**Background**

Pilot laboratories and small chemical plants filter slurry in batches of about 20 L. Bench funnels are too small for this, and fixed filters tie up a room. They need a vacuum filter on wheels: an open funnel with a perforated floor for filter paper, standing over a receiver in one frame. The customer's own pump supplies the suction.

**Goals**

- Funnel and receiver each hold at least 20 L, the size by which the trade orders. Slurry weighs up to 1.2 kg/L.
- The operator can see the level and clarity of the filtrate.
- The receiver empties in under 5 minutes (water).
- Valves turn with the fingers, at 1 N m or less.
- Between batches the funnel is cleaned by scooping and rinsing, without dismantling.
- A middle-priced product: cost matters, but not ahead of safety under vacuum.

**Constraints**

- Full vacuum, 0.098 MPa below atmosphere, even with a blocked cake. Liquids from 5 to 80 °C.
- Wetted by water and ethanol; wiped down with ethanol.
- Takes stock filter discs of 345 to 350 mm.
- Two openings on the receiver to the standard 24/29 taper. Vacuum hose has an 8 mm bore, drain hose 16 mm.
- A collecting can 300 mm high and 280 mm wide slides in under the outlet from the front.
- Floor space 600 x 600 mm with the wheels turned any way; funnel rim no higher than 1,450 mm; empty mass up to 40 kg.
- Stands empty on a 10° ramp without tipping.
- 500 a year. The maker builds laboratory glass and steelware. Skilled glassworking hours are scarce, and there is no money for large press tools.

## Design

## Loads that set the sizes

- A blocked cake puts full vacuum across the filter floor: 0.098 MPa × π × 175² = 9.4 kN.
- 20 L of slurry weighs about 240 N. With some 10 kg of steel, the full funnel comes to about 350 N.
- The full receiver with its drain valve weighs about 300 N.

## Keeping the steel's weight off the glass

**1. The funnel hangs in the frame, above the receiver.** Standing it on the receiver's neck would save a level of frame. But the rim is 318 mm above the neck, so every knock while scooping would bend the glass and work the seal. Four posts, 32 x 1.5 tube at 430 mm centres, carry three levels of 22 x 1.5 rails. The lowest level is open in front for the can. On braked wheels alone, a push of 34 × 9.81 × 197 / 1,306 = 50 N at the rim would tip the empty unit. So each castor's stem also clamps a 5 mm strap that carries a screw foot, 270 mm out from the centre lines. With the feet down it takes 34 × 9.81 × 270 / 1,306 = 69 N. With both vessels full and all 800 N on two feet, a strap sees 400 × 57 / 167 = 137 MPa. Twelve turns by hand raise a foot 18 mm for rolling; the foot of a 10° ramp needs (290 − 197) × tan 10° = 16 mm.

**2. Cast fittings with set screws join the tubes.** A welded frame would be stiffer, but it fixes the receiver's height, and blown glass varies. Here the middle level slides on the posts and is then locked. It carries under 400 N on eight M5 screws, 50 N each. At 1 N m a screw presses with about 1 / (0.2 × 0.005) = 1,000 N, and friction of 0.15 at its tip alone holds 150 N. The top corners rest on the post ends. Half the full funnel on one top rail gives 175 × 392 / 4 = 17 N m, or 37 MPa.

**3. A hoop grips the funnel by friction.** If the rim sat on the hoop, two supports would compete and the neck seal would get whatever height was left. So the rim stops 3 mm above the hoop, the funnel settles on its seal, and a wing nut then closes the hoop. At 0.7 N m the M5 bolt pulls about 700 N, and 2π × 0.15 × 700 = 660 N of grip against 350 N.

## A filter floor that can only be rinsed

**4. The funnel is 304 stainless, 350 mm in bore.** The discs fix the bore. A depth of 215 mm over the plate gives 20.7 L.

**5. The plate is 5 mm thick, without ribs.** Ribs would allow a thinner plate but trap solids where no brush reaches. With a fixed edge the stress is 0.75 × 0.098 × (175/5)² = 90 MPa. The 4 mm holes at 16 mm pitch leave three quarters of the metal along a row, so about 120 MPa. At 3 mm it would be 250 MPa before counting holes, above yield. The 331 holes end 162 mm from the centre, so even a 345 mm disc pushed to one side overlaps them by 8 mm.

**6. A 20° cone and a 48 x 2 stem lead the liquid down.** The stem ends inside the receiver, about 105 mm in from the side openings.

## Twenty litres of vacuum you can see into

**7. The receiver is a borosilicate sphere, 370 mm across with a 5 mm wall.** A flat-bottomed jar 300 mm wide would be easier to stand. But at 5 mm its bottom would see 0.75 × 0.098 × (150/5)² = 66 MPa, where I allow glass about 7. The sphere sees 0.098 × 182.5 / (2 × 5) = 1.8 MPa, in compression. It holds 21.5 L up to the side openings. It lies on a silicone cushion in a cast aluminium cradle.

**8. Two phenolic rings in thirds draw the neck together.** The lower ring has to pass under a 70 mm glass flange, so it cannot be whole. The upper one goes on after welding, because phenolic would not survive the heat. Three thumb nuts at 0.4 N m give about 400 N each and squeeze a soft gasket from 3 to 2.5 mm. The gasket's lip keeps the stem off the glass. Springs part the rings when the nuts are slackened.

## Valves for fingers

**9. Air side: two glass stopcocks with PTFE plugs.** They stand in the 24/29 sockets. A quarter turn shuts them, and the handle lies in line with the hole. An O-ring under the plug's nut keeps the taper drawn in as PTFE creeps. I estimate 0.28 N m.

**10. Drain: a screw valve.** A larger stopcock is simpler. Five minutes needs a hole of about 8.4 mm, and torque grows roughly with the cube of size: 0.28 × (8.4/5)³ = 1.3 N m, which is too much. In the screw valve a PTFE core slides 10.5 mm in seven turns and seals on a band 1.4 mm wide, at an estimated 0.7 N m. From 80 to 5 °C the spindle and the PTFE behind the seat can shrink by 0.2 mm, which would leave a rigid seat slack. Three disc springs between spindle and core have 0.6 mm of travel, and after those 0.2 mm they still press with about 170 of their 250 N. Opening takes half a turn more, to slacken them. The barrel slants at 45°, which brings the knob out to the side.

**11. A ball joint hangs the drain valve under the receiver,** so small angle errors in the glass are not forced straight by the clamp. Its PTFE seal creeps, and plain bolts would lose their grip. Four disc springs under each wing nut, a quarter turn short of flat, have 0.8 mm left to follow it; if the seal gives 0.2 mm, they keep three quarters of their force.

## Making 500 a year

- **Posts, rails, arms, stem:** sawn from stainless tube, with square ends.
- **Frame fittings, clamp rings:** investment cast. The fittings have cored sockets with 0.4 mm of play, then are drilled and tapped.
- **Cradle:** sand cast, with draft and fillets, then powder coated.
- **Bowl, hoop:** laser-cut strip, rolled. **Rim:** rolled from rod. **Plate, flange, foot straps:** laser cut, with a nut welded to each strap. **Cone:** spun, with bend radii of two sheet thicknesses.
- **Receiver:** a plain flask is mould-blown, and only necks and outlet take handwork. **Valve bodies:** worked from tube on the glass lathe. Joints are ground after annealing. The receiver is then sprayed with a clear plastic coat, with its flange, sockets and outlet masked.
- **PTFE pieces, plug handles, spindle and its nut:** turned, except the PTFE washers, which are cut from sheet. **Plug nuts:** injection moulded. **Neck springs:** coiled. **Phenolic and rubber pieces:** compression moulded, with draft on the phenolic.
- **Bought:** braked castors with 50 mm wheels and M10 stems, screws, O-rings, pins, disc springs, tube plugs, screw feet.

## Order of assembly

1. Weld rim and plate to the bowl, and stem and flange to the cone. Polish, then close the cone with a butt weld. Pin the upper neck ring round the stem and push on the gasket.
2. Join the lowest level, stand the posts in it, screw in the castors through the foot straps, and then screw in the feet.
3. Build the middle level round cradle and cushion, slide it down the posts and lock it.
4. Fit the lower neck ring, screws and springs to the receiver and set it on the cushion.
5. Build the top level round the hoop, fit it, and lower the funnel onto the neck.
6. Tighten the thumb nuts, then the hoop, then the top level's screws on posts and arms, so that nothing is forced.
7. Clamp on the drain valve, running its wing nuts down until the springs are flat and then back a quarter turn, insert the stopcocks, and test under vacuum behind a shield.

## Check against the brief

The model still lacks the float valve called for below, and the receiver's plastic coat.

- **20 L each:** met; 20.7 L and 21.5 L.
- **Visible filtrate:** met; the receiver is clear glass, and the cradle and its cushion hide only the lowest 31 mm, about 0.5 L.
- **Emptying:** met by calculation. At the lowest head, 0.21 m, a 12 mm spout passes about 0.14 L/s, so 20 L takes 2.4 minutes.
- **Valve torque:** to be tested; estimates are 0.28 and 0.7 N m.
- **Cleaning:** to be tested. The space under the plate can be rinsed but not brushed.
- **Full vacuum:** to be tested. The weld toes at the plate may see about 215 MPa locally, above the yield of 304, which is about 210 MPa cold and 170 MPa at 80 °C. Before release the sheet there has to be thickened, or its yielding and fatigue over a life of batches worked out. A cracked receiver could throw splinters at whoever is scooping, so it gets a clear plastic coat, to be proved before release at 80 °C, under ethanol wipes and by breaking one under vacuum.
- **5 to 80 °C:** to be tested. Without springs the drain seat and ball clamp would need nipping up after cooling and, forgotten, could drip ethanol. By calculation their disc springs follow the PTFE; both must be shown to stay dry after cooling from 80 to 5 °C.
- **Water and ethanol:** met for the wetted pieces, which are 304, borosilicate glass, PTFE, silicone and FKM, all listed for both; wiping down stays open until the coat is proved. Bleach and hydrochloric acid would attack the funnel.
- **Filter discs:** met at 345 mm, with 8 mm of overlap. Not shown at 350 mm, which is the bore itself: the bowl's tolerance and the weld bead must be fixed so that the paper lies flat.
- **24/29 joints, hoses:** to be tested. Both are drawn to size, with barbs of 10 and 18 mm; the ground joints must be gauged.
- **Can:** met; the spout is 336 mm up, and 315 mm stays free between castors turned inward.
- **Floor space, height, mass:** met as drawn; 1,306 mm, about 34 kg and, over the feet, which are 40 mm wide, 2 × (270 + 20) = 580 mm each way. The castors swing within 545 mm.
- **10° ramp:** met. With the castors turned inward the wheels stand 197 mm from the centre, so the centre of mass could be 1,117 mm up; only the bowl, the top level and the post ends are higher, well under half of the mass.
- **Tooling:** met; no piece needs a large press tool.
- **Price, glassworking hours:** not costed; the cost of a unit and its hours of glasswork, at 500 a year, must be worked out before release.

A trade-off I accept: lifting the funnel out needs a hex key, because one hoop arm must be freed as well as the wing nut.

One I don't, and it may not reach a customer. Nothing stops overfilling, which can send ethanol into the pump, so safety under vacuum is missed. The suction line needs a float valve that shuts first. Its place, its float and the air flow it must bear have to be worked out, and it has to be tested at full suction.

Nor may a filter ship before the push of scooping has been measured against the 69 N that tips the empty unit with its feet down.

design.py (build123d, millimetres) builds the pieces and their assembly, and ends with product, the parts list, where each made piece names the folder of its shop programs. Its other words: bodies: what moves as one, the first standing still; joins: how the copies of a body hold; joints: a tree, each at 0 in the pose drawn; holds_by: the pair that keeps a setting, or hand, or load; loose: taken away before the rest moves; stops: copies that meet at the end of a range; loops: pins that close a linkage; rolls: how it runs on the floor; order: each copy with the way it comes from, and how far; show: about six seconds of the product at work; along: threaded on before the wire is fixed; carries: the load of its use; yearly: how many are made in a year; spec: the ratings, loads, sizes and flows of such a product; turn: leaves its place by turning. Part 1 of 2:

FILE: design.py
"""Mobile 20 L vacuum filter: a stainless Buchner funnel over a glass receiver, in a tube frame."""
from math import acos, asin, cos, degrees, hypot, radians, sin, sqrt, tan

from build123d import *


# Frame
HALF = 215  # centre to post
POST_D, RAIL_D = 32, 22
TUBE_WALL, SOCKET_PLAY = 1.5, 0.4
HUB_D, HUB_H, BRANCH_D, BRANCH_L, END_DROP = 42, 40, 28, 44, 16
END_T, SOCKET_FLOOR, STUD_D, STUD_L = 10, 19, 10, 15
CROSS_D, CROSS_RISE, SET_D, SET_L = 32, 24, 5, 5
CASTOR_H, WHEEL_D, WHEEL_W, TRAIL = 64, 50, 22, 18
PEDAL_Y, PEDAL_Z = 30, 53  # brake pivot
FOOT_OUT, FOOT_R, FOOT_H, FOOT_STUD_L, FOOT_LIFT = 270, 20, 12, 75, 18  # screw feet, drawn raised for rolling
FOOT_REACH, STRAP_T = (FOOT_OUT - HALF) * sqrt(2), 5  # from castor to foot; the strap leaves the castor's stem 10 of thread
Z_LOW, Z_MID, Z_TOP = CASTOR_H + STRAP_T + END_DROP, 535, 1253
POST_FOOT = CASTOR_H + STRAP_T + END_T
POST_L = Z_TOP + END_DROP - END_T - POST_FOOT
RAIL_L = 2 * (HALF - SOCKET_FLOOR)
ARM_END = HALF + HUB_H / 2 + 1
DRAFT = 1

# Hoop and funnel
FUNNEL_R, WALL_H = 175, 220
RIM_R = 4.5
SETTLE = 3  # rim to hoop: the funnel finds its height on the neck gasket before the hoop grips it
SHEET, PLATE_T = 2, 5  # the plate spans the cone without ribs, at 120 MPa under full vacuum (9.4 kN)
WELD_GAP = 0.1  # plate and flange are dressed to their bowl and stem, and the weld bridges 0.1
HOOP_R, HOOP_W, HOOP_T, HOOP_BEND, HOOP_FLAT = FUNNEL_R + SHEET, 34, 4, 5, 6
EAR_GAP, EAR_END, EAR_BOLT = 15, 205, 196
HOOP_ARM_L = ARM_END - HOOP_R - HOOP_T
Z_HOOP = Z_TOP + CROSS_RISE
Z_PLATE = Z_HOOP + HOOP_W / 2 + SETTLE + 2 * RIM_R - WALL_H
HOLE_D, HOLE_PITCH, HOLE_RINGS = 4, 16, 10
CONE_H, CONE_LAND, CONE_LIP, CONE_BEND = 58, 26, 3, 4
STEM_D, STEM_WALL, STEM_FLANGE_T, Z_STEM = 48, 2, 3, 880
STEM_L = Z_PLATE - CONE_H - SHEET - Z_STEM

# Receiver and cradle
Z_SPHERE, SPHERE_R, NECK_R, FLANGE_R, FLANGE_H, Z_NECK = 726, 185, 30, 35, 10, 988
SPHERE_WALL, GLASS_WALL, PORT_WALL, ROOT_R, NECK_L = 5, 4, 3.5, 3, 50
PORT_X, Z_PORT = 139, 915
NS_R, NS_L, TAPER = 12, 29, 0.05  # NS 24/29; 1:10 on the diameter
CRADLE_R, CRADLE_BORE_R, CRADLE_H, CUSHION_T = 123, 88, 18, 3
BOSS_R, BOSS_Y, BOSS_FROM, BOSS_END = 16, 48, 96, 146
ARM_FLOOR, ARM_BORE, CRADLE_SCREW_X = 112, 22.5, 133
CRADLE_ARM_L = ARM_END - ARM_FLOOR
Z_CRADLE = Z_MID + CROSS_RISE + BOSS_R

# Neck coupling
GASKET_D, GASKET_T, GASKET_GAP = 68, 3, 2.5  # 40 Shore A, which thumb nuts can squeeze so far
RING_R, RING_H, LUG_R, LUG_W, LAP, NECK_BOLT_R = 45, 12, 54, 36, 6, 44
BACK_ANGLE, LINER_T, LINER_H = 30, 1, 9  # the glass flange's conical back, and its pad
LAP_PIN_R, LAP_PIN_L = 31, 10
THUMB_D, THUMB_H = 16, 15
THUMB_NUT_Z, M5_CLEAR, M4_CLEAR = 7, 5.5, 4.5
SPRING_D, SPRING_WIRE, SPRING_FREE = 8, 0.8, 22
RING_GAP = FLANGE_H + GASKET_GAP + STEM_FLANGE_T
Z_RING = Z_NECK - FLANGE_H  # top of the lower ring

# Stopcocks: x runs along the plug, toward its tail
COCK_RISE, BARREL_HALF, WAIST_R = 27, 16, 6.5
PLUG_R, PLUG_TAPER = 6, 0.1  # 1:5 on the diameter, as ASTM E911 has it for PTFE plugs
PLUG_HOLE, NOZZLE_BORE_R = 5, 2.6
NOZZLE_R, NOZZLE_Z, NOZZLE_BEND, NOZZLE_L = 5, 30, 16, 19
HEAD_R, HEAD_END, HANDLE_X, HANDLE_D, HANDLE_L = 6.5, 30, 24, 6, 39
TAIL_D, TAIL_END, TAIL_FLAT, WASHER_T, NUT_D, NUT_H, NUT_X = 8, 28, 3, 1.5, 14, 8, 20

# Ball joint: ball and socket of 45, on a bore of 20
OUTLET_R, FLARE_R = 14, 19.5
OUTLET_BORE_R = OUTLET_R - GLASS_WALL
FLARE_ANGLE, FLARE_START, INSERT_H = 30, 2.5, 6
BALL_R, Z_BALL, CUP_R, SEAL_T = 22.5, 514, 15, 2  # outside its cup the socket has a flat rim
CLAMP_R, CLAMP_H, CLAMP_EAR, CLAMP_BOLT_R, Z_CLAMP_LOW, Z_CLAMP_HIGH = 25, 8, 5, 33, 475, 519
CLAMP_DISCS, CLAMP_DISC_H = 4, 0.55  # disc springs under each wing nut, a quarter turn short of flat

# Drain valve: z runs up the barrel from where it crosses the receiver's axis
Z_DRAIN, SLANT, BARREL_R, LIP_R, BARREL_END = 388, 45, 17.5, 22, 96
BORE_R = BARREL_R - GLASS_WALL
INLET_BEND, SPOUT_R, SPOUT_BEND, SPOUT_L, BARB_R = 45, 12, 20, 44, 9
THROAT_R, SHOULDER_Z = SPOUT_R - GLASS_WALL, 16
SEAT_Z = SHOULDER_Z + 6  # leaves thick glass behind the seat
COLLAR_R, COLLAR_Z, COLLAR_H, VALVE_BOLT_R, VALVE_TURN = 29, 72, 16, 31, 20
LIP_ANGLE, LEDGE_R, DISC_H = 45, 24.7, 0.65
GUIDE_T, BONNET_H, YOKE_H, YOKE_W, WINDOW_H, WINDOW_R = 5, 14, 44, 22, 30, 13.5
BONNET_Z = BARREL_END + GUIDE_T
NOSE_R, KNOB_D, KNOB_H, KNOB_Z, KNOB_HUB = 11, 46, 16, 156, 5
ROD_D, THREAD_D, PITCH = 8, 10, 1.5  # M10
STROKE = 7 * PITCH  # from the seat to the guide
PISTON_R, PISTON_Z, GROOVE_Z, GROOVE_R, GROOVE_W, CORD = 13.3, 60, 66, 10.6, 4.8, 3.55
ROD_BORE, SPIGOT_R, SPIGOT_UP, SPIGOT_DOWN = ROD_D + 0.2, BORE_R - 0.15, 3, 5
CORE_END = BARREL_END - SPIGOT_DOWN - STROKE
ROD_Z = SEAT_Z + 8  # the spindle pushes just behind the seat, so that little PTFE shrinks between them
SEAT_DISCS, SEAT_DISC_H = 3, 0.4  # disc springs under the spindle's tip, flat when shut; the joints leave out the half turn that slackens them
TIP_Z = ROD_Z + SEAT_DISCS * SEAT_DISC_H
PIN_Z, PIN_X, PIN_D, PIN_L, THREAD_Z, SPINDLE_END, BUSH_D = 75, ROD_BORE / 2, 3, 20, 119, 167, 15
SPOUT_LEAD = SPOUT_BEND * tan(radians(SLANT / 2))
UPRIGHT = Rot(Y=-SLANT)  # the product's axes, seen from the barrel

UP, DOWN, RIGHT, LEFT, BACK, FRONT = (0, 0, 1), (0, 0, -1), (1, 0, 0), (-1, 0, 0), (0, 1, 0), (0, -1, 0)
QUARTERS, HALVES, FLIP = [Rot(Z=a) for a in (0, 90, 180, 270)], [Rot(), Rot(Z=180)], Rot(X=180)
BASE = (Align.CENTER, Align.CENTER, Align.MIN)


# Profiles are lists of (r, z); (r, z, R) rounds a corner; (r, z, rm, zm) ends an arc through (rm, zm).
def section(profile):
    with BuildSketch() as sketch:
        with BuildLine():
            for a, b in zip(profile, profile[1:] + profile[:1]):
                ThreePointArc(a[:2], b[2:], b[:2]) if len(b) == 4 else Line(a[:2], b[:2])
        make_face()
        for r, z, radius in (p for p in profile if len(p) == 3):
            fillet(sketch.vertices().sort_by_distance((r, z))[0], radius)
    return sketch.sketch


def turned(profile):
    with BuildPart() as part:
        with BuildSketch(Plane.XZ):
            add(section(profile))
        revolve(axis=Axis.Z)
    return part.part


def to_axis(profile):
    return [(0, profile[0][1]), *profile, (0, profile[-1][1])]


def arc(r, z, radius, start, end):
    a, m, b = [(r + radius * cos(radians(t)), z + radius * sin(radians(t))) for t in (start, (start + end) / 2, end)]
    return [a, b + m]


def zone(radius, z0, z1, centre=0):
    """The arc of a sphere between two heights from its centre."""
    return arc(0, centre, radius, degrees(asin(z0 / radius)), degrees(asin(z1 / radius)))


def below(radius, r):
    """Height of a sphere's underside at r from its axis."""
    return -sqrt(radius**2 - r**2)


def bulb(radius, neck_r, blend):
    """A sphere that blends into its neck."""
    top = degrees(acos((neck_r + blend) / (radius + blend)))
    return [(0, -radius), arc(0, 0, radius, -90, top)[1], arc(neck_r + blend, -below(radius + blend, neck_r + blend), blend, 180 + top, 180)[1]]


def flare(tube_r, lip_r, back, angle=FLARE_ANGLE):
    """The cone behind a glass lip; back lies CLAMP_H behind the front face of its backing ring."""
    start = back + FLARE_START
    return [(tube_r, start, ROOT_R), (lip_r, start + (lip_r - tube_r) / tan(radians(angle)))]


def barbs(crest, depth, start, pitch):
    return [p for i in range(3) for p in ((crest, start + i * pitch + 1), (crest - depth, start + (i + 1) * pitch))]


def plug_r(x):
    return PLUG_R - PLUG_TAPER * x


def tube(d, wall, length):
    with BuildPart() as part:
        with BuildSketch():
            Circle(d / 2)
            Circle(d / 2 - wall, mode=Mode.SUBTRACT)
        extrude(amount=length)
    return part.part


def elbow(radius, bend, angle):
    """A round bar that leaves the origin along +z and curves toward +x."""
    with BuildPart() as part:
        with BuildSketch():
            Circle(radius)
        revolve(axis=Axis((bend, 0, 0), (0, 1, 0)), revolution_arc=angle)
    return part.part


def cored(d, height):
    """A bolt hole with draft, narrowest at z = 0."""
    return turned(to_axis([(d / 2, 0), (d / 2 + height * tan(radians(DRAFT)), height)]))


def three(radius, start):
    return [Rot(Z=start + a) * Pos(radius, 0) for a in (0, 120, 240)]


# ---- Frame
def seat(centre, way, d=RAIL_D):
    """Where a set screw bears on a tube; z points out along the screw."""
    return Plane(centre, z_dir=way).location * Pos(Z=d / 2)


BRANCH_SEATS = [Rot(Z=a) * seat((BRANCH_L - 8, 0, 0), UP) for a in (0, 90)]
END_SCREW_Z, SCREW_SPAN = (-1, 15), (-10, 10)
END_SEATS = [seat((0, 0, z), (-1, -1, 0), POST_D) for z in END_SCREW_Z] + BRANCH_SEATS
THROUGH_SEATS = [seat((0, 0, z), (-1, -1, 0), POST_D) for z in SCREW_SPAN] + BRANCH_SEATS
FOOT_SEATS = [seat((0, 0, z), LEFT, POST_D) for z in END_SCREW_Z] + BRANCH_SEATS[:1]
CROSS_SEATS = [seat((x, 0, CROSS_RISE), UP) for x in SCREW_SPAN] + [seat((0, y, 0), DOWN) for y in SCREW_SPAN]
CRADLE_SEATS = [seat((x, y, -BOSS_R), DOWN) for x in (-CRADLE_SCREW_X, CRADLE_SCREW_X) for y in (-BOSS_Y, BOSS_Y)]


def tap_seats(seats):
    with Locations(*[s * Pos(Z=-2) for s in seats]):
        Cylinder(SET_D / 2, 2 * SET_L, align=BASE, mode=Mode.SUBTRACT)


def fitting(branches, closed, seats, drilled):
    bottom = -END_DROP if closed else -HUB_H / 2
    planes = [Plane((0, 0, 0), x_dir=DOWN, z_dir=way) for way in branches]
    with BuildPart() as part:
        with Locations((0, 0, bottom)):
            Cylinder(HUB_D / 2, HUB_H, align=BASE, rotation=(0, 0, 150))
        with BuildSketch(*planes):
            Circle(BRANCH_D / 2)
        extrude(amount=BRANCH_L)
        fillet(part.edges().filter_by(GeomType.BSPLINE), 1)
        fillet([e for f in part.faces().filter_by(GeomType.PLANE) for e in f.edges()], 0.8)
        with Locations(*BRANCH_SEATS[:len(branches)]):  # a pad gives each rail screw a diameter of thread
            Cylinder(SET_D, SET_L, align=BASE)
        with Locations((0, 0, bottom + END_T * closed)):
            Cylinder((POST_D + SOCKET_PLAY) / 2, HUB_H, align=BASE, mode=Mode.SUBTRACT)
        with BuildSketch(*[p.offset(SOCKET_FLOOR) for p in planes]):
            Circle((RAIL_D + SOCKET_PLAY) / 2)
        extrude(amount=BRANCH_L, mode=Mode.SUBTRACT)
        if drilled:
            Hole(STUD_D / 2)  # M10 in a closed end, for a castor's stem
            tap_seats(seats)
    return part.part


def make_end_corner(drilled=True):
    return fitting((RIGHT, BACK), True, END_SEATS, drilled)


def make_through_corner(drilled=True):
    return fitting((RIGHT, BACK), False, THROUGH_SEATS, drilled)


def make_foot_tee(drilled=True):
    return fitting((RIGHT,), True, FOOT_SEATS, drilled)


def make_crossover(drilled=True):
    planes = Plane.XZ, Plane((0, 0, CROSS_RISE), x_dir=BACK, z_dir=RIGHT)
    with BuildPart() as part:
        with BuildSketch(*planes):
            Circle(CROSS_D / 2)
        extrude(amount=HUB_H / 2, both=True)
        fillet(part.edges().filter_by(GeomType.LINE, reverse=True), 0.8)
        with BuildSketch(*planes):
            Circle((RAIL_D + SOCKET_PLAY) / 2)
        extrude(amount=HUB_H, both=True, mode=Mode.SUBTRACT)
        if drilled:
            tap_seats(CROSS_SEATS)
    return part.part


def make_post():
    return tube(POST_D, TUBE_WALL, POST_L)


def make_rail():
    return tube(RAIL_D, TUBE_WALL, RAIL_L)


def make_cradle_arm():
    return tube(RAIL_D, TUBE_WALL, CRADLE_ARM_L)


def make_hoop_arm():
    return tube(RAIL_D, TUBE_WALL, HOOP_ARM_L)


def make_foot_strap():
    """The foot's hole is at the origin; the castor's stem clamps the other end."""
    with BuildPart() as part:
        with BuildSketch():
            with Locations((FOOT_REACH / 2, 0)):
                SlotCenterToCenter(FOOT_REACH, 2 * FOOT_R)
            with Locations((0, 0), (FOOT_REACH, 0)):
                Circle((STUD_D + 0.5) / 2, mode=Mode.SUBTRACT)
        extrude(amount=STRAP_T)
    return part.part


DISH_R, DISH_DROP = SPHERE_R + CUSHION_T, Z_SPHERE - Z_CRADLE
DISH_LOW, DISH_HIGH = -degrees(acos(CRADLE_BORE_R / DISH_R)), -degrees(asin(DISH_DROP / DISH_R))
DISH = [(CRADLE_BORE_R - 1, -CRADLE_H), *arc(0, DISH_DROP, DISH_R, DISH_LOW, DISH_HIGH)]
CUSHION_LIP = (CRADLE_BORE_R - 1 - CUSHION_T, -CRADLE_H)  # centres it in the cradle's bore


def make_cradle(drilled=True):
    """The top face is z = 0."""
    lean = 2 * DRAFT
    under = arc(BOSS_Y, -BOSS_R, BOSS_R, 180 + lean, 360 - lean)
    top = BOSS_R / cos(radians(lean)) + BOSS_R * tan(radians(lean))
    with BuildPart() as part:
        with BuildSketch(Plane.YZ):
            add(section([(BOSS_Y - top, 0), *under, (BOSS_Y + top, 0)]))
        extrude(amount=BOSS_END)
        with BuildSketch(Plane.XZ):
            Polygon((BOSS_FROM - 12, 0), (BOSS_FROM + 12, -40), (BOSS_END - 1.4, -40), (BOSS_END, 0), align=None)
        extrude(amount=CRADLE_R, both=True, mode=Mode.INTERSECT)
        fillet(part.edges().filter_by(lambda e: e.center().Z < -1 and e.bounding_box().size.X < 20), 3)
        mirror(about=Plane.XZ)
        mirror(about=Plane.YZ)
        add(turned(to_axis([(CRADLE_R - CRADLE_H * tan(radians(lean)), -CRADLE_H, 2), (CRADLE_R, 0)])))
        add(turned(to_axis(DISH)), mode=Mode.SUBTRACT)
        if drilled:
            with BuildSketch(Plane.YZ.offset(ARM_FLOOR), Plane.YZ.offset(-BOSS_END)):
                with Locations((-BOSS_Y, -BOSS_R), (BOSS_Y, -BOSS_R)):
                    Circle(ARM_BORE / 2)
            extrude(amount=BOSS_END - ARM_FLOOR, mode=Mode.SUBTRACT)
            tap_seats(CRADLE_SEATS)
    return part.part


def make_cushion():
    return turned([CUSHION_LIP, *DISH, *arc(0, DISH_DROP, SPHERE_R, DISH_HIGH, DISH_LOW)])


EAR_REACH = hypot(HOOP_R + HOOP_T + HOOP_BEND, HOOP_FLAT)  # to the centre of an ear's bend
EAR_X = EAR_GAP / 2 + HOOP_T + HOOP_BEND
EAR_Y = -below(EAR_REACH, EAR_X)
EAR_ANGLE = degrees(acos(EAR_X / EAR_REACH) - asin(HOOP_FLAT / EAR_REACH))


def make_hoop():
    with BuildPart() as part:
        with BuildSketch():
            with BuildLine():
                band = CenterArc((0, 0), HOOP_R, 180 - EAR_ANGLE, 180 + 2 * EAR_ANGLE)
                for side, end in ((-1, band @ 0), (1, band @ 1)):
                    bend = CenterArc((side * EAR_X, EAR_Y), HOOP_BEND + HOOP_T, 90 + side * 90, side * EAR_ANGLE)
                    Line(end, bend @ 1)
                    Line(bend @ 0, (side * EAR_GAP / 2, EAR_END))
                offset(amount=HOOP_T, side=Side.RIGHT)
            make_face()
        extrude(amount=HOOP_W / 2, both=True)
        fillet(part.edges().filter_by(Axis.X).group_by(Axis.Y)[-1], HOOP_BEND)
        with Locations(Plane.YZ * Pos(EAR_BOLT, 0)):
            Hole(M5_CLEAR / 2)
    return part.part


# ---- Funnel
BOWL_H = WALL_H - RIM_R + below(RIM_R, RIM_R - SHEET)  # up to where the rim lies on it


def make_funnel_bowl():
    return tube(2 * (FUNNEL_R + SHEET), SHEET, BOWL_H)


def make_funnel_rim():
    with BuildPart() as part:
        Torus(FUNNEL_R + RIM_R, RIM_R)
    return part.part


def cone_inside():
    """From the outlet up to the lip that is butt welded to the wall."""
    return FilletPolyline((STEM_D / 2 - STEM_WALL, 0), (CONE_LAND, 0), (FUNNEL_R, CONE_H - CONE_LIP), (FUNNEL_R, CONE_H), radius=CONE_BEND)


def make_funnel_cone():
    with BuildPart() as part:
        with BuildSketch(Plane.XZ):
            with BuildLine():
                cone_inside()
                offset(amount=SHEET, side=Side.RIGHT)
            make_face()
        revolve(axis=Axis.Z)
    return part.part


def make_filter_plate():
    with BuildPart() as part:
        with BuildSketch():
            Circle(FUNNEL_R - WELD_GAP)
            Circle(HOLE_D / 2, mode=Mode.SUBTRACT)
            for ring in range(1, HOLE_RINGS + 1):
                with PolarLocations(ring * HOLE_PITCH, 6 * ring, 30 / ring):
                    Circle(HOLE_D / 2, mode=Mode.SUBTRACT)
        extrude(amount=PLATE_T)
    return part.part


def make_stem():
    return tube(STEM_D, STEM_WALL, STEM_L)


def make_stem_flange():
    return tube(2 * FLANGE_R, FLANGE_R - STEM_D / 2 - WELD_GAP, STEM_FLANGE_T)


# ---- Neck coupling
GASKET_LIP = [(STEM_D / 2 + 1, -8), (NECK_R - GLASS_WALL - 0.2, -5), (NECK_R - GLASS_WALL - 0.1, 0)]


def make_neck_gasket():
    """It hugs the stem, clear of the flange's weld; its lip centres the stem in the glass."""
    bore = STEM_D / 2
    return turned([*GASKET_LIP, (GASKET_D / 2, 0), (GASKET_D / 2, GASKET_T), (bore + 1.5, GASKET_T), (bore, GASKET_T - 1.5), (bore - 0.2, GASKET_LIP[0][1])])


def flange_back(r, pad, blend):
    """The cone under the glass flange, from r outward; z = 0 at the top of the ring, and pad is its distance from the ring's seat."""
    rise = pad / cos(radians(BACK_ANGLE))
    return [(r, rise - (FLANGE_R - r) * tan(radians(BACK_ANGLE)), blend), (FLANGE_R, rise)]


LINER_R = NECK_R + LINER_T
GLASS_BACK = flange_back(NECK_R, LINER_T, ROOT_R)
LINER_BACK = [(LINER_R, -LINER_H), *flange_back(LINER_R, 0, ROOT_R - LINER_T)]


def make_neck_liner():  # stretched over the flange
    return turned([*LINER_BACK, *GLASS_BACK[::-1], (NECK_R, -LINER_H)])


def segment(bore):
    """A third of a backing ring, with a half lap at each screw."""
    with BuildPart() as part:
        with BuildSketch() as outline:
            Circle(RING_R)
            with PolarLocations(LUG_R / 2, 3, 60):
                Rectangle(LUG_R, LUG_W)
            chamfer(outline.vertices().filter_by(lambda v: v.center().length > LUG_R), 2.5)
        extrude(amount=RING_H / 2)
        draft(part.faces().filter_by(Axis.Z, reverse=True), Plane.XY, DRAFT)
        chamfer(part.edges().group_by(Axis.Z)[-1], 2.5)
        add(turned(to_axis(bore)), mode=Mode.SUBTRACT)
        split(bisect_by=Plane(Rot(Z=60) * Pos(Y=LAP - 0.1) * Rot(X=90 + DRAFT)))
        split(bisect_by=Plane(Rot(Z=-60) * Pos(Y=LAP + 0.1) * Rot(X=-90 - DRAFT)))
        tongue = part.faces().sort_by(Rot(Z=60).y_axis)[-1]
        fillet(tongue.edges().sort_by(Rot(Z=60).x_axis)[-2:], 3)
        with Locations(*three(NECK_BOLT_R, 60)):
            add(cored(M5_CLEAR, RING_H), mode=Mode.SUBTRACT)
        add(part.part.rotate(Axis.X, 180))
    return part.part


def make_neck_segment():
    """Of the lower ring. A thin nut, sunk in each lap, locks the lap and makes a fixed stud of its screw."""
    with BuildPart() as part:
        add(segment([(LINER_R, 0), (LINER_R + 0.1, RING_H / 2)]))
        with Locations((0, 0, RING_H / 2)):
            add(turned(to_axis([(LINER_R, -RING_H / 2), *flange_back(LINER_R + 0.1, 0, ROOT_R - LINER_T)])), mode=Mode.SUBTRACT)
        with BuildSketch(Plane.XY.offset(RING_H / 2 - THIN_NUT_H)):
            with PolarLocations(NECK_BOLT_R, 1, 60):
                RegularPolygon(HEXAGON[5][0] / 2 + 0.1, 6, major_radius=False)
        extrude(amount=THIN_NUT_H, taper=-DRAFT, mode=Mode.SUBTRACT)
    return part.part


def make_stem_segment():
    """Of the upper ring, whose laps are pinned together round the stem."""
    bore = STEM_D / 2 + 0.3
    with BuildPart() as part:
        add(segment([(bore, 0), (bore + 0.1, RING_H / 2 - 2), (bore + 2.1, RING_H / 2)]))
        with PolarLocations(LAP_PIN_R, 3, 60), Locations(Rot(), FLIP):  # dowels set in epoxy
            add(cored(PIN_D + 0.05, RING_H), mode=Mode.SUBTRACT)
    return part.part


def fluted(d, height, flutes, flute_r):
    """A moulded grip whose flutes follow its draft."""
    lean = height * tan(radians(DRAFT))
    with BuildPart() as part:
        add(turned(to_axis([(d / 2, 0), (d / 2 - lean, height - 0.8), (d / 2 - lean - 0.8, height)])))
        with PolarLocations(d / 2, flutes, 180 / flutes):
            Cone(flute_r, flute_r + 1.2 * lean, height, align=BASE, mode=Mode.SUBTRACT)
    return part.part


THUMB_PIN = Pos(Z=THUMB_NUT_Z) * FLIP


def make_thumb_nut():
    with BuildPart() as part:
        add(fluted(THUMB_D, THUMB_H, 28, 0.35))
        with Locations((0, 0, THUMB_NUT_Z)):
            add(make_nut(5), mode=Mode.SUBTRACT)  # ISO 4032 M5, moulded in
        with Locations(THUMB_PIN, THUMB_PIN * FLIP):
            add(cored(M5_CLEAR, THUMB_H), mode=Mode.SUBTRACT)
    return part.part


def make_neck_spring():
    return tube(SPRING_D, SPRING_WIRE, RING_GAP)


# ---- Glass: each limb is its outside and its room; stock is what grinding takes off
def receiver_bulb():
    top = Z_NECK - NECK_L - Z_SPHERE
    return [[*bulb(radius, r, blend), (r, top), (0, top)] for radius, r, blend in ((SPHERE_R, NECK_R, 16), (SPHERE_R - SPHERE_WALL, NECK_R - GLASS_WALL, 20))]


def receiver_neck(stock=0):
    """A flange tooled on tube, with a lead-in at its mouth; z = 0 at the top of the lower ring."""
    root, bore = FLANGE_H - NECK_L - 2, NECK_R - GLASS_WALL
    outside = [(NECK_R, root), GLASS_BACK[0], (*GLASS_BACK[1], 1), (FLANGE_R, FLANGE_H + stock, 1)]
    return to_axis(outside), to_axis([(bore, root - 1), (bore, FLANGE_H - 1.5), (bore + 1.5, FLANGE_H + 1.5)])


def receiver_outlet(stock=0):
    """A ball end tooled on tube; z runs down from the ball's centre."""
    radius, root = BALL_R + stock, Z_BALL - Z_SPHERE + SPHERE_R - 3
    outside = [(OUTLET_R, root), *flare(OUTLET_R, FLARE_R, Z_BALL - Z_CLAMP_HIGH), *zone(radius, -below(radius, FLARE_R), -below(radius, OUTLET_BORE_R + 0.5))]
    return to_axis(outside), to_axis([(OUTLET_BORE_R, root - SPHERE_WALL), (OUTLET_BORE_R, radius)])


def receiver_port(stock=0):
    """NS 24/29 socket; z = 0 at its mouth."""
    small, root, bore = NS_R - TAPER * NS_L, -96, NS_R + 1 - PORT_WALL
    outside = [(NS_R + 1, root), (NS_R + 1, -NS_L), (NS_R + 1.8, -4.5), (NS_R + 3.5, -3.5, 1.5), (NS_R + 3.5, 0, 1.5)]
    room = [(bore, root - 1), (bore, -NS_L - 10), (NS_R - 1.3, -NS_L - 2), (small - stock, -NS_L), (NS_R + TAPER - stock, 1)]
    return to_axis(outside), to_axis(room)


def cock_stem(stock=0):
    """NS 24/29 cone and the tube above it; z = 0 at the plug."""
    tip, top = -COCK_RISE - NS_L, NOZZLE_Z - NOZZLE_BEND
    outside = [(NS_R - TAPER * NS_L + stock, tip), (NS_R + stock, -COCK_RISE), (9.5, 2 - COCK_RISE, 2), (9.5, -14, 4), (WAIST_R, -10.5), (WAIST_R, 10.5), (NOZZLE_R, top)]
    room = [(8.3, tip - 1), (9.5, -COCK_RISE - 3, 2), (7.3, -COCK_RISE, 2), (7.3, -15.5, 2), (NOZZLE_BORE_R, -11.5), (NOZZLE_BORE_R, top)]
    return to_axis(outside), to_axis(room)


def cock_barrel(stock=0):
    end, wide, small = BARREL_HALF, plug_r(-BARREL_HALF), plug_r(BARREL_HALF)
    outside = [(wide + 3.3, -end, 1), (wide + 3.3, 3 - end, 1), (wide + 2, 4.5 - end), (small + 3, end - 6), (small + 4, end - 4.5, 1), (small + 4, end, 1)]
    return to_axis(outside), to_axis([(plug_r(x) - stock, x) for x in (-end - 1, end + 1)])


def cock_nozzle():
    """Barbs for vacuum hose of 8 bore."""
    outside = [(NOZZLE_R, 0), (NOZZLE_R - 0.6, NOZZLE_L - 15), *barbs(NOZZLE_R, 0.6, NOZZLE_L - 15, 5)]
    return to_axis(outside), to_axis([(NOZZLE_BORE_R, 0), (NOZZLE_BORE_R, NOZZLE_L + 1)])


def drain_barrel(stock=0):
    outside = [(SPOUT_R, SPOUT_LEAD), (SPOUT_R, SHOULDER_Z, 3), (BARREL_R, SHOULDER_Z + 5, 4),
               *flare(BARREL_R, LIP_R, COLLAR_Z + COLLAR_H - CLAMP_H, angle=LIP_ANGLE), (LIP_R, BARREL_END + stock, 1)]
    room = [(THROAT_R, SPOUT_LEAD), (THROAT_R, SEAT_Z + stock), (BORE_R - stock, SEAT_Z + BORE_R - THROAT_R), (BORE_R - stock, BARREL_END - 2),
            (BORE_R + 1, BARREL_END + 1)]
    return to_axis(outside), to_axis(room)


def drain_socket(stock=0):
    """Ground to the ball's own radius; z = 0 at the lower clamp ring."""
    centre, radius, rim = Z_BALL - SEAL_T - Z_CLAMP_LOW, BALL_R - stock, below(BALL_R, CUP_R)
    outside = [(OUTLET_R, 0), *flare(OUTLET_R, FLARE_R, 0), (FLARE_R, centre + rim + stock, 1)]
    return to_axis(outside), to_axis([(OUTLET_BORE_R, 0), *zone(radius, below(radius, OUTLET_BORE_R), rim + 1, centre)])


def drain_spout():
    """Barbs for hose of 16 bore."""
    outside = [(SPOUT_R, 0), (SPOUT_R, 3, 8), (BARB_R - 0.8, SPOUT_L - 30), *barbs(BARB_R, 0.8, SPOUT_L - 30, 10)]
    return to_axis(outside), to_axis([(THROAT_R, 0), (THROAT_R, 3, 8), (BARB_R - 3, 13), (BARB_R - 3, SPOUT_L + 1)])


PORTS = [Pos(x, 0, Z_PORT - Z_SPHERE) for x in (-PORT_X, PORT_X)]
NECK, OUTLET = Pos(Z=Z_RING - Z_SPHERE), Pos(Z=Z_BALL - Z_SPHERE) * Rot(Y=180)
NOZZLE = Pos(NOZZLE_BEND, 0, NOZZLE_Z) * Rot(Y=90)
SOCKET = UPRIGHT * Pos(Z=Z_CLAMP_LOW - Z_DRAIN)
SPOUT = UPRIGHT * Pos(Z=-SPOUT_LEAD) * Rot(X=180)
INLET = SOCKET * Pos(X=INLET_BEND) * Rot(Y=-SLANT) * Pos(X=-INLET_BEND) * Rot(X=180)  # from the bend into the barrel
DRAIN_BENDS = [(SOCKET * Rot(X=180), (OUTLET_R, OUTLET_BORE_R), INLET_BEND, SLANT),
               (SPOUT * Rot(X=180), (SPOUT_R, THROAT_R), SPOUT_BEND, SLANT)]


def drain_inlet():
    return [to_axis([(r, 0), (r, -INLET.position.X - 2)]) for r in (OUTLET_R, OUTLET_BORE_R)]


def glassware(limbs, bends=()):
    with BuildPart() as part:
        for side, mode in enumerate((Mode.ADD, Mode.SUBTRACT)):
            for place, radii, bend, angle in bends:
                add(place * elbow(radii[side], bend, angle), mode=mode)
            for place, profiles in limbs:
                add(place * turned(profiles[side]), mode=mode)
    return part.part


def make_receiver():
    on_axis = (Pos(), receiver_bulb()), (NECK, receiver_neck()), (OUTLET, receiver_outlet())
    with BuildPart() as part:
        add(glassware([*[(place * Rot(Z=90), limb) for place, limb in on_axis], *[(place, receiver_port()) for place in PORTS]]))
        fillet(part.edges().filter_by(lambda e: e.is_closed).filter_by_position(Axis.Z, -SPHERE_R, SPHERE_WALL + 1 - SPHERE_R), 8)
        fillet(part.edges().filter_by(GeomType.BSPLINE).filter_by(lambda e: (e @ 0).Z > 0 and (e @ 0).length > SPHERE_R - 1), SPHERE_WALL)
    return part.part


def make_stopcock_body():
    with BuildPart() as part:
        add(glassware([(Pos(), cock_stem()), (Rot(Y=90) * Rot(Z=90), cock_barrel()), (NOZZLE, cock_nozzle())],
                      [(Pos(Z=NOZZLE_Z - NOZZLE_BEND), (NOZZLE_R, NOZZLE_BORE_R), NOZZLE_BEND, 90)]))
        fillet(part.edges().filter_by(GeomType.BSPLINE).filter_by(lambda e: (e @ 0).length > PLUG_R + 2), 1.2)
    return part.part


def make_drain_body():
    with BuildPart() as part:
        add(glassware([(INLET, drain_inlet()), (Pos(), drain_barrel()), (SOCKET, drain_socket()), (SPOUT, drain_spout())], DRAIN_BENDS))
        fillet(part.edges().filter_by(GeomType.BSPLINE).filter_by(lambda e: abs(hypot((e @ 0.3).X, (e @ 0.3).Y) - BARREL_R) < 0.01), ROOT_R)
    return part.part


# ---- Stopcock
PLUG_SHOULDER = BARREL_HALF - 2.5  # leaves the nut room to draw the taper in
PLUG_PROFILE = [(HEAD_R - 0.5, -HEAD_END), (HEAD_R, 0.5 - HEAD_END), (HEAD_R, -BARREL_HALF - 1),
                *[(plug_r(x), x) for x in (-BARREL_HALF - 1, PLUG_SHOULDER)],
                (TAIL_D / 2, PLUG_SHOULDER), (TAIL_D / 2, TAIL_END - 0.8), (TAIL_D / 2 - 0.8, TAIL_END)]


def make_plug():
    with BuildPart() as part:
        add(turned(to_axis(PLUG_PROFILE)))
        with Locations((TAIL_FLAT, 0, PLUG_SHOULDER + 0.5)):  # keys the washer
            Box(TAIL_D, TAIL_D, TAIL_END, align=(Align.MIN, Align.CENTER, Align.MIN), mode=Mode.SUBTRACT)
        with BuildSketch(Plane.YZ):
            Circle(PLUG_HOLE / 2)
            with Locations((0, -HANDLE_X)):
                Circle(HANDLE_D / 2)
        extrude(amount=NUT_D, both=True, mode=Mode.SUBTRACT)
    return part.part


HANDLE_R, HANDLE_ROUND = HANDLE_D / 2 + 0.04, 2  # acetal, whose knurl bites into the softer plug


def make_plug_handle():
    with BuildPart() as part:
        Cylinder(HANDLE_R, HANDLE_L)
        fillet(part.edges().filter_by(GeomType.CIRCLE), HANDLE_ROUND)
    return part.part


def make_plug_washer():
    with BuildPart() as part:
        Cylinder(NUT_D / 2, WASHER_T, align=BASE)
        with BuildSketch():
            Circle(TAIL_D / 2 + 0.1)
            split(bisect_by=Plane.YZ.offset(TAIL_FLAT + 0.1), keep=Keep.BOTTOM)
        extrude(amount=WASHER_T, mode=Mode.SUBTRACT)
    return part.part


def make_plug_nut():
    with BuildPart() as part:
        add(fluted(NUT_D, NUT_H, 16, 0.5))
        Hole(TAIL_D / 2)  # M8
    return part.part


# ---- Ball joint and drain valve
SEAL_CUP = zone(BALL_R, below(BALL_R, OUTLET_BORE_R), below(BALL_R, CUP_R), -SEAL_T)
SEAL_DISH = zone(BALL_R, below(BALL_R, CUP_R), below(BALL_R, OUTLET_BORE_R))


def make_ball_seal():  # its dish centres it in the socket, and its brim lies level on the rim
    brim = below(BALL_R, CUP_R)
    return turned([*SEAL_CUP, (FLARE_R, brim - SEAL_T), (FLARE_R, brim), *SEAL_DISH])


# Backing rings pass over the glass lips. The steel ones take their inserts in a cone, the brittle collar on a flat ledge
CLAMP_BORE = [(FLARE_R + 0.6, 0), (FLARE_R + 0.8, CLAMP_H - INSERT_H), (FLARE_R + 2.6, CLAMP_H)]
COLLAR_BORE = [(LIP_R + 0.4, 0), (LIP_R + 0.6, COLLAR_H - INSERT_H), (LEDGE_R, COLLAR_H - INSERT_H, 0.5), (LEDGE_R + 0.1, COLLAR_H)]


def insert_bore(tube_r, angle):
    """The cone stops short of the blend at the flare's root."""
    slope, relief = tan(radians(angle)), ROOT_R * (1 - cos(radians(angle))) + 0.1
    return [(tube_r + (CLAMP_H - FLARE_START) * slope, CLAMP_H), (tube_r + relief, FLARE_START + relief / slope), (tube_r + relief - 0.1, CLAMP_H - INSERT_H)]


def half_insert(profile):
    with BuildPart() as part:
        add(turned(profile))
        split(bisect_by=Plane(Pos(0, 0.5, CLAMP_H) * Rot(X=DRAFT - 90)))
    return part.part


def make_clamp_insert():
    return half_insert(CLAMP_BORE[1:] + insert_bore(OUTLET_R, FLARE_ANGLE))


def make_collar_insert():
    return half_insert([(LEDGE_R - 0.25, CLAMP_H - INSERT_H, 0.6), (LEDGE_R - 0.15, CLAMP_H), *insert_bore(BARREL_R, LIP_ANGLE)])


def eared(radius, height, bolt_r, ear_h, hole):
    """A disc with three bolt ears, drafted from z = 0."""
    with BuildPart() as part:
        with BuildSketch():
            with PolarLocations(bolt_r - 6, 3):
                SlotCenterToCenter(12, 12)
        extrude(amount=ear_h, taper=DRAFT)
        Cone(radius, radius - height * tan(radians(DRAFT)), height, align=BASE, rotation=(0, 0, 60))
        if ear_h == height:
            fillet(part.edges().filter_by_position(Axis.Z, 1, height - 1).filter_by(lambda e: e.geom_type != GeomType.LINE), 3)
        else:  # a low ear thickens toward the disc
            fillet(part.edges().filter_by_position(Axis.Z, ear_h - 0.1, ear_h + 0.1).sort_by(lambda e: e.center().length)[:3], 2.5)
        with PolarLocations(bolt_r, 3):
            add(cored(hole, height), mode=Mode.SUBTRACT)
    return part.part


def make_clamp_ring():
    with BuildPart() as part:
        add(Pos(Z=CLAMP_H) * Rot(X=180) * eared(CLAMP_R, CLAMP_H, CLAMP_BOLT_R, CLAMP_EAR, M5_CLEAR))
        add(turned(to_axis(CLAMP_BORE)), mode=Mode.SUBTRACT)
    return part.part


def make_collar():
    with BuildPart() as part:
        add(Pos(Z=COLLAR_H) * Rot(X=180) * eared(COLLAR_R, COLLAR_H, VALVE_BOLT_R, COLLAR_H, M4_CLEAR))
        add(turned(to_axis(COLLAR_BORE)), mode=Mode.SUBTRACT)
    return part.part


WINDOW = to_axis([(WINDOW_R, 0), (WINDOW_R - 1, WINDOW_H)])


def make_bonnet():
    """A flange and a flat-sided yoke; the bore opens a window in each side."""
    with BuildPart() as part:
        with Locations((0, 0, BONNET_H)):
            Cone(23, 14, YOKE_H - BONNET_H, align=BASE)
        for turn in (0, 180):
            split(bisect_by=Plane(Rot(Z=turn) * Pos(0, YOKE_W / 2, BONNET_H) * Rot(X=90 + DRAFT)))
        add(eared(COLLAR_R, BONNET_H, VALVE_BOLT_R, BONNET_H, M4_CLEAR))
        add(turned(WINDOW), mode=Mode.SUBTRACT)
        Hole(BUSH_D / 2)
    return part.part


def make_spindle_nut():
    return tube(BUSH_D, (BUSH_D - THREAD_D) / 2, YOKE_H - WINDOW_H)  # knurled


def make_guide():
    """Its spigots centre the bonnet on the glass bore."""
    with BuildPart() as part:
        Cylinder(LIP_R, GUIDE_T, align=BASE)
        with Locations((0, 0, -SPIGOT_DOWN)):
            Cylinder(SPIGOT_R, SPIGOT_DOWN + GUIDE_T + SPIGOT_UP, align=BASE)
        Hole(ROD_BORE / 2)
    return part.part


SEAT_LAND = [(THROAT_R + up, SEAT_Z + up) for up in (1, 2)]  # only this narrow band meets the glass cone
CORE_PROFILE = [(THROAT_R - 3, SEAT_Z - 1), *SEAT_LAND, (NOSE_R, SEAT_Z + 5), (NOSE_R, PISTON_Z - 4), (PISTON_R, PISTON_Z), (PISTON_R, CORE_END)]
CORE_PIN = Pos(PIN_X, 0, PIN_Z) * Rot(X=90)


def make_core():
    """It slides without turning: the spindle's tip pushes it shut through disc springs, and a pin in the spindle's groove draws it open."""
    with BuildPart() as part:
        add(turned(to_axis(CORE_PROFILE)))
        with Locations((0, 0, GROOVE_Z - GROOVE_W / 2)):  # O-ring ISO 3601, 21.2 x 3.55
            add(tube(2 * BARREL_R, BARREL_R - GROOVE_R, GROOVE_W), mode=Mode.SUBTRACT)
        with Locations((0, 0, CORE_END)):
            Hole(ROD_BORE / 2, CORE_END - ROD_Z)
        with Locations(CORE_PIN):
            Hole(PIN_D / 2)
    return part.part


SPINDLE_PROFILE = [(ROD_D / 2 - 0.3, TIP_Z), (ROD_D / 2, TIP_Z + 0.3), (ROD_D / 2, THREAD_Z - 1), (THREAD_D / 2, THREAD_Z), (THREAD_D / 2, SPINDLE_END)]
SWIVEL_R, SWIVEL_W, SWIVEL_Z = PIN_X - PIN_D / 2 - 0.1, PIN_D + 1.6, PIN_Z + 0.1  # wide enough for the tip to bed in and for the springs to follow the seat


def make_spindle():
    with BuildPart() as part:
        add(turned(to_axis(SPINDLE_PROFILE)))  # knurled inside the knob
        with Locations((0, 0, SWIVEL_Z - SWIVEL_W / 2)):
            add(tube(THREAD_D, THREAD_D / 2 - SWIVEL_R, SWIVEL_W), mode=Mode.SUBTRACT)
    return part.part


KNOB_HOLLOW = [(9, 0), (18.5, 0), (18, KNOB_H - 5, 2), (9.5, KNOB_H - 5, 2)]


def make_knob():
    with BuildPart() as part:
        add(fluted(KNOB_D, KNOB_H, 24, 1.2))
        add(turned(to_axis([(8.8, -KNOB_HUB), (9, 0)])))
        add(turned(KNOB_HOLLOW), mode=Mode.SUBTRACT)
        with Locations((0, 0, -KNOB_HUB)):
            Cylinder(THREAD_D / 2, SPINDLE_END - KNOB_Z + KNOB_HUB, align=BASE, mode=Mode.SUBTRACT)
    return part.part


# ---- Bought parts
HEXAGON = {4: (7, 3.2, 2.8), 5: (8, 4.7, 3.5), 10: (16, 8.4, 6.4)}  # across flats, nut, bolt head
THIN_NUT_H = 2.5


def hexagon(flats, height):
    with BuildPart() as part:
        with BuildSketch():
            RegularPolygon(flats / 2, 6, major_radius=False)
        extrude(amount=height)
    return part.part


def make_nut(d, height=None):
    with BuildPart() as part:
        add(hexagon(HEXAGON[d][0], height or HEXAGON[d][1]))
        Hole(d / 2)
    return part.part


def make_lock_nut():  # ISO 10511 M4: it is run down only until the disc spring is nearly flat
    with BuildPart() as part:
        add(make_nut(4))
        with Locations((0, 0, HEXAGON[4][1])):
            Cone(3.3, 2.8, 1.8, align=BASE)
        Hole(2)
    return part.part


def make_bolt(d, length):
    with BuildPart() as part:
        add(hexagon(*HEXAGON[d][::2]))
        Cylinder(d / 2, length, align=BASE, rotation=(180, 0, 0))
    return part.part


def make_button_screw(d, length, head=9.5, height=2.75):
    with BuildPart() as part:
        add(turned(to_axis([(d / 2, -length), (d / 2, 0), (head / 2, 0), (head / 2, 0.4), (1.9, height, 3.5, 1.85)])))
        add(Pos(Z=height - 2) * hexagon(3, 2), mode=Mode.SUBTRACT)
    return part.part


def make_disc_spring(d=10, bore=4.2, height=DISC_H):  # drawn flat, as fitted
    return tube(d, (d - bore) / 2, height)


def make_cap_screw(d, length, head=7):
    with BuildPart() as part:
        add(turned(to_axis([(d / 2, -length), (d / 2, 0), (head / 2, 0), (head / 2, d, 0.4)])))
        add(Pos(Z=d - 2) * hexagon(3, 2), mode=Mode.SUBTRACT)
    return part.part


def make_wing_nut(d):
    with BuildPart() as part:
        with BuildSketch(Plane.XZ):
            Polygon(*[(x * d, z * d) for x, z in ((0.7, 0.3), (1.9, 1.2), (2.5, 2.3), (1.7, 2.6), (0.7, 1.3))], align=None)
        extrude(amount=0.2 * d, both=True)
        mirror(about=Plane.YZ)
        Cone(d, 0.8 * d, 1.3 * d, align=BASE)
        Hole(d / 2)
    return part.part


def make_set_screw():
    with BuildPart() as part:
        add(turned(to_axis([(SET_D / 2 - 0.6, -SET_L), (SET_D / 2, 0.6 - SET_L), (SET_D / 2, 0)])))
        add(Pos(Z=-2) * hexagon(SET_D / 2, 2), mode=Mode.SUBTRACT)
    return part.part


def make_dowel():
    return Cylinder(PIN_D / 2, LAP_PIN_L, align=BASE)


def make_spring_pin():  # drawn as fitted; it is 3.3 to 3.5 across when free
    with BuildPart() as part:
        Cylinder(PIN_D / 2, PIN_L)
        Hole(PIN_D / 2 - 0.6)
        Box(PIN_D, 0.3, PIN_L, align=(Align.MIN, Align.CENTER, Align.CENTER), mode=Mode.SUBTRACT)
    return part.part


def make_o_ring(bore, cord):
    return Torus((bore + cord) / 2, cord / 2)


def make_tube_plug():
    bore = RAIL_D / 2 - TUBE_WALL
    fins = [p for z in (-11, -8, -5) for p in ((bore - 1.5, z), (bore + 0.25, z + 0.4), (bore + 0.25, z + 0.8), (bore - 1.5, z + 0.8))]
    return turned([(0, 1.5), (bore - 2.7, 1.5), (bore - 2.7, -11), *fins, (bore - 1.5, 0), (RAIL_D / 2, 0), (RAIL_D / 2, 3, 2), (0, 3)])


def make_castor_stem():
    top = CASTOR_H + STUD_L
    return turned(to_axis([(17, CASTOR_H - 7), (18, CASTOR_H - 3, 2), (12, CASTOR_H - 2), (12, CASTOR_H), (STUD_D / 2, CASTOR_H), (STUD_D / 2, top)]))


AXLE = Plane((0, TRAIL, WHEEL_D / 2), z_dir=RIGHT)
PEDAL = Plane((0, PEDAL_Y, PEDAL_Z), x_dir=BACK, z_dir=RIGHT)


def make_castor_fork():
    crown, inside = CASTOR_H - 7, WHEEL_W / 2 + 2
    with BuildPart() as part:
        with BuildSketch(Plane.YZ):
            add(section([(-8, crown), (-8, 42), (TRAIL - 6, 17, 6), (TRAIL + 8, 17, 6), (PEDAL_Y + 6, crown, 2)]))
        extrude(amount=inside + 2, both=True)
        add(turned(to_axis([(18, 42), (18, crown, 1)])))
        with BuildSketch(Plane.YZ):
            Polygon((-20, 0), (50, 0), (50, crown), (22, crown), (22, crown - 3), (-8, crown - 3), (-20, 44), align=None)
        extrude(amount=inside, both=True, mode=Mode.SUBTRACT)
        with Locations(AXLE):
            Cylinder(3, 2 * inside + 14)
        with Locations(AXLE.offset(inside + 2), AXLE.offset(-inside - 6)):
            add(hexagon(10, 4))
        with Locations(PEDAL):
            Cylinder(1.5, 2 * inside)
    return part.part


def make_castor_wheel():
    with BuildPart() as part:
        with Locations(AXLE):
            Cylinder(WHEEL_D / 2, WHEEL_W)
            fillet(part.edges().filter_by(GeomType.CIRCLE), 5)
            Cylinder(8, WHEEL_W + 3.6)
            Hole(3.05)
    return part.part


def make_castor_brake():
    with BuildPart() as part:
        with BuildSketch(PEDAL):
            Circle(3.5)
            Polygon((0, 0), (7, -9.6), (9, -9.6), (6, 1), (26, 1), (26, 3), (0, 3), align=None)
            Circle(1.55, mode=Mode.SUBTRACT)
        extrude(amount=WHEEL_W / 2 + 1.8, both=True)
    return part.part


def make_screw_foot():
    return turned(to_axis([(FOOT_R, 0, 1), (FOOT_R, FOOT_H, 2), (STUD_D / 2, FOOT_H), (STUD_D / 2, FOOT_H + FOOT_STUD_L)]))


# ---- Places. Corners run front left, front right, rear right, rear left; sides front, right, rear, left.
CORNERS = [q * Pos(-HALF, -HALF) for q in QUARTERS]
SIDES = [q * Pos(-RAIL_L / 2, -HALF) * Rot(Y=90) for q in QUARTERS]
CASTORS = [Pos(c.position) for c in CORNERS]
SCREW_FEET = [c * Pos(HALF - FOOT_OUT, HALF - FOOT_OUT) * Rot(Z=45) for c in CORNERS]
RAILS = [Pos(Z=z) * s for z in (Z_LOW, Z_MID, Z_TOP) for s in SIDES][1:]
FEET = [c * Pos(Z=Z_LOW) * Rot(Z=90) for c in CASTORS[:2]]
ENDS = [Pos(Z=Z_LOW) * c for c in CORNERS[2:]] + [Pos(Z=Z_TOP) * c * Rot(Z=90) * FLIP for c in CORNERS]
THROUGHS = [Pos(Z=Z_MID) * c * Rot(Z=90) * FLIP for c in CORNERS]
CROSSES = [h * Pos(HALF, y, Z_MID) for h in HALVES for y in (-BOSS_Y, BOSS_Y)] + [h * Pos(HALF, 0, Z_TOP) for h in HALVES]
ARM_TIPS = [c * Pos(ARM_END - HALF, 0, CROSS_RISE) * Rot(Y=90) for c in CROSSES]

SET_SCREWS = [place * s * Pos(Z=SET_L) for places, seats in (
    (FEET, FOOT_SEATS), (ENDS, END_SEATS), (THROUGHS, THROUGH_SEATS), (CROSSES, CROSS_SEATS), ([Pos(Z=Z_CRADLE)], CRADLE_SEATS))
    for place in places for s in seats]
NECK_BOLTS = [Pos(Z=Z_RING) * p for p in three(NECK_BOLT_R, -90)]
SEGMENTS = [Pos(Z=Z_RING) * p for p in three(0, -30)]
CLAMPS = [Pos(Z=Z_CLAMP_LOW) * Rot(Z=180), Pos(Z=Z_CLAMP_HIGH) * Rot(Y=180)]
COCKS = [h * Pos(PORT_X, 0, Z_PORT + COCK_RISE) for h in HALVES]
PLUGS = [c * Rot(Y=90) for c in COCKS]
DRAIN = Pos(Z=Z_DRAIN) * Rot(Y=SLANT)
VALVE = DRAIN * Rot(Z=VALVE_TURN)

if __name__ == "__main__":
    def copies(piece, places, then=Pos()):
        return [place * then * piece for place in places]

    valve_bolts = [VALVE * p for p in three(VALVE_BOLT_R, 0)]
    assembly = Compound(children=[
        *copies(make_post(), CASTORS, Pos(Z=POST_FOOT)),  # Post
        *copies(make_rail(), RAILS),  # Rail
        *copies(make_foot_tee(), FEET),  # Foot tee
        *copies(make_end_corner(), ENDS),  # End corner
        *copies(make_through_corner(), THROUGHS),  # Through corner
        *copies(make_crossover(), CROSSES),  # Crossover
        *copies(make_set_screw(), SET_SCREWS),  # Set screw
        *copies(make_castor_stem(), CASTORS),  # Castor stem
        *copies(make_castor_fork(), CASTORS),  # Castor fork
        *copies(make_castor_wheel(), CASTORS),  # Castor wheel
        *copies(make_castor_brake(), CASTORS),  # Castor brake
        *copies(make_foot_strap(), SCREW_FEET, Pos(Z=CASTOR_H)),  # Foot strap
        *copies(make_nut(10), SCREW_FEET, Pos(Z=CASTOR_H + STRAP_T)),  # Foot nut
        *copies(make_screw_foot(), SCREW_FEET, Pos(Z=FOOT_LIFT)),  # Screw foot
        *copies(make_cradle_arm(), ARM_TIPS[:4], FLIP),  # Cradle arm
        *copies(make_hoop_arm(), ARM_TIPS[4:], FLIP),  # Hoop arm
        *copies(make_tube_plug(), ARM_TIPS),  # Tube plug
        Pos(Z=Z_CRADLE) * make_cradle(),  # Cradle-1
        Pos(Z=Z_CRADLE) * make_cushion(),  # Cushion-1
        Pos(Z=Z_HOOP) * Rot(Z=180) * make_hoop(),  # Hoop-1
        Pos(EAR_GAP / 2 + HOOP_T, -EAR_BOLT, Z_HOOP) * Rot(Y=90) * make_bolt(5, 35),  # Hoop bolt-1
        Pos(-EAR_GAP / 2 - HOOP_T, -EAR_BOLT, Z_HOOP) * Rot(Y=-90) * Rot(Z=45) * make_wing_nut(5),  # Hoop wing nut-1
        Pos(Z=Z_PLATE) * make_filter_plate(),  # Filter plate-1
        Pos(Z=Z_PLATE) * Rot(Z=90) * make_funnel_bowl(),  # Funnel bowl-1
        Pos(Z=Z_PLATE + WALL_H - RIM_R) * Rot(Z=90) * make_funnel_rim(),  # Funnel rim-1
        Pos(Z=Z_PLATE - CONE_H) * make_funnel_cone(),  # Funnel cone-1
        Pos(Z=Z_STEM) * make_stem(),  # Stem-1
        Pos(Z=Z_NECK + GASKET_GAP) * make_stem_flange(),  # Stem flange-1
        Pos(Z=Z_NECK + (GASKET_GAP - GASKET_T) / 2) * make_neck_gasket(),  # Neck gasket-1
        Pos(Z=Z_RING) * make_neck_liner(),  # Neck liner-1
        *copies(make_neck_segment(), SEGMENTS, Pos(Z=-RING_H / 2)),  # Neck segment
        *copies(make_stem_segment(), SEGMENTS, Pos(Z=RING_GAP + RING_H / 2)),  # Stem segment
        *copies(make_dowel(), NECK_BOLTS, Pos(LAP_PIN_R - NECK_BOLT_R, 0, RING_GAP + (RING_H - LAP_PIN_L) / 2)),  # Lap pin
        *copies(make_button_screw(5, 55), NECK_BOLTS, Pos(Z=-RING_H) * FLIP),  # Neck screw
        *copies(make_nut(5, THIN_NUT_H), NECK_BOLTS, Pos(Z=-THIN_NUT_H)),  # Lap nut
        *copies(make_neck_spring(), NECK_BOLTS),  # Neck spring
        *copies(make_thumb_nut(), NECK_BOLTS, Pos(Z=RING_GAP + RING_H)),  # Thumb nut
        *copies(make_nut(5), NECK_BOLTS, Pos(Z=RING_GAP + RING_H + THUMB_NUT_Z)),  # Neck nut
        Pos(Z=Z_SPHERE) * make_receiver(),  # Receiver-1
        *copies(make_stopcock_body(), COCKS),  # Stopcock body
        *copies(make_plug(), PLUGS),  # Plug
        *copies(make_plug_handle(), COCKS, Pos(X=-HANDLE_X)),  # Plug handle
        *copies(make_plug_washer(), PLUGS, Pos(Z=BARREL_HALF)),  # Plug washer
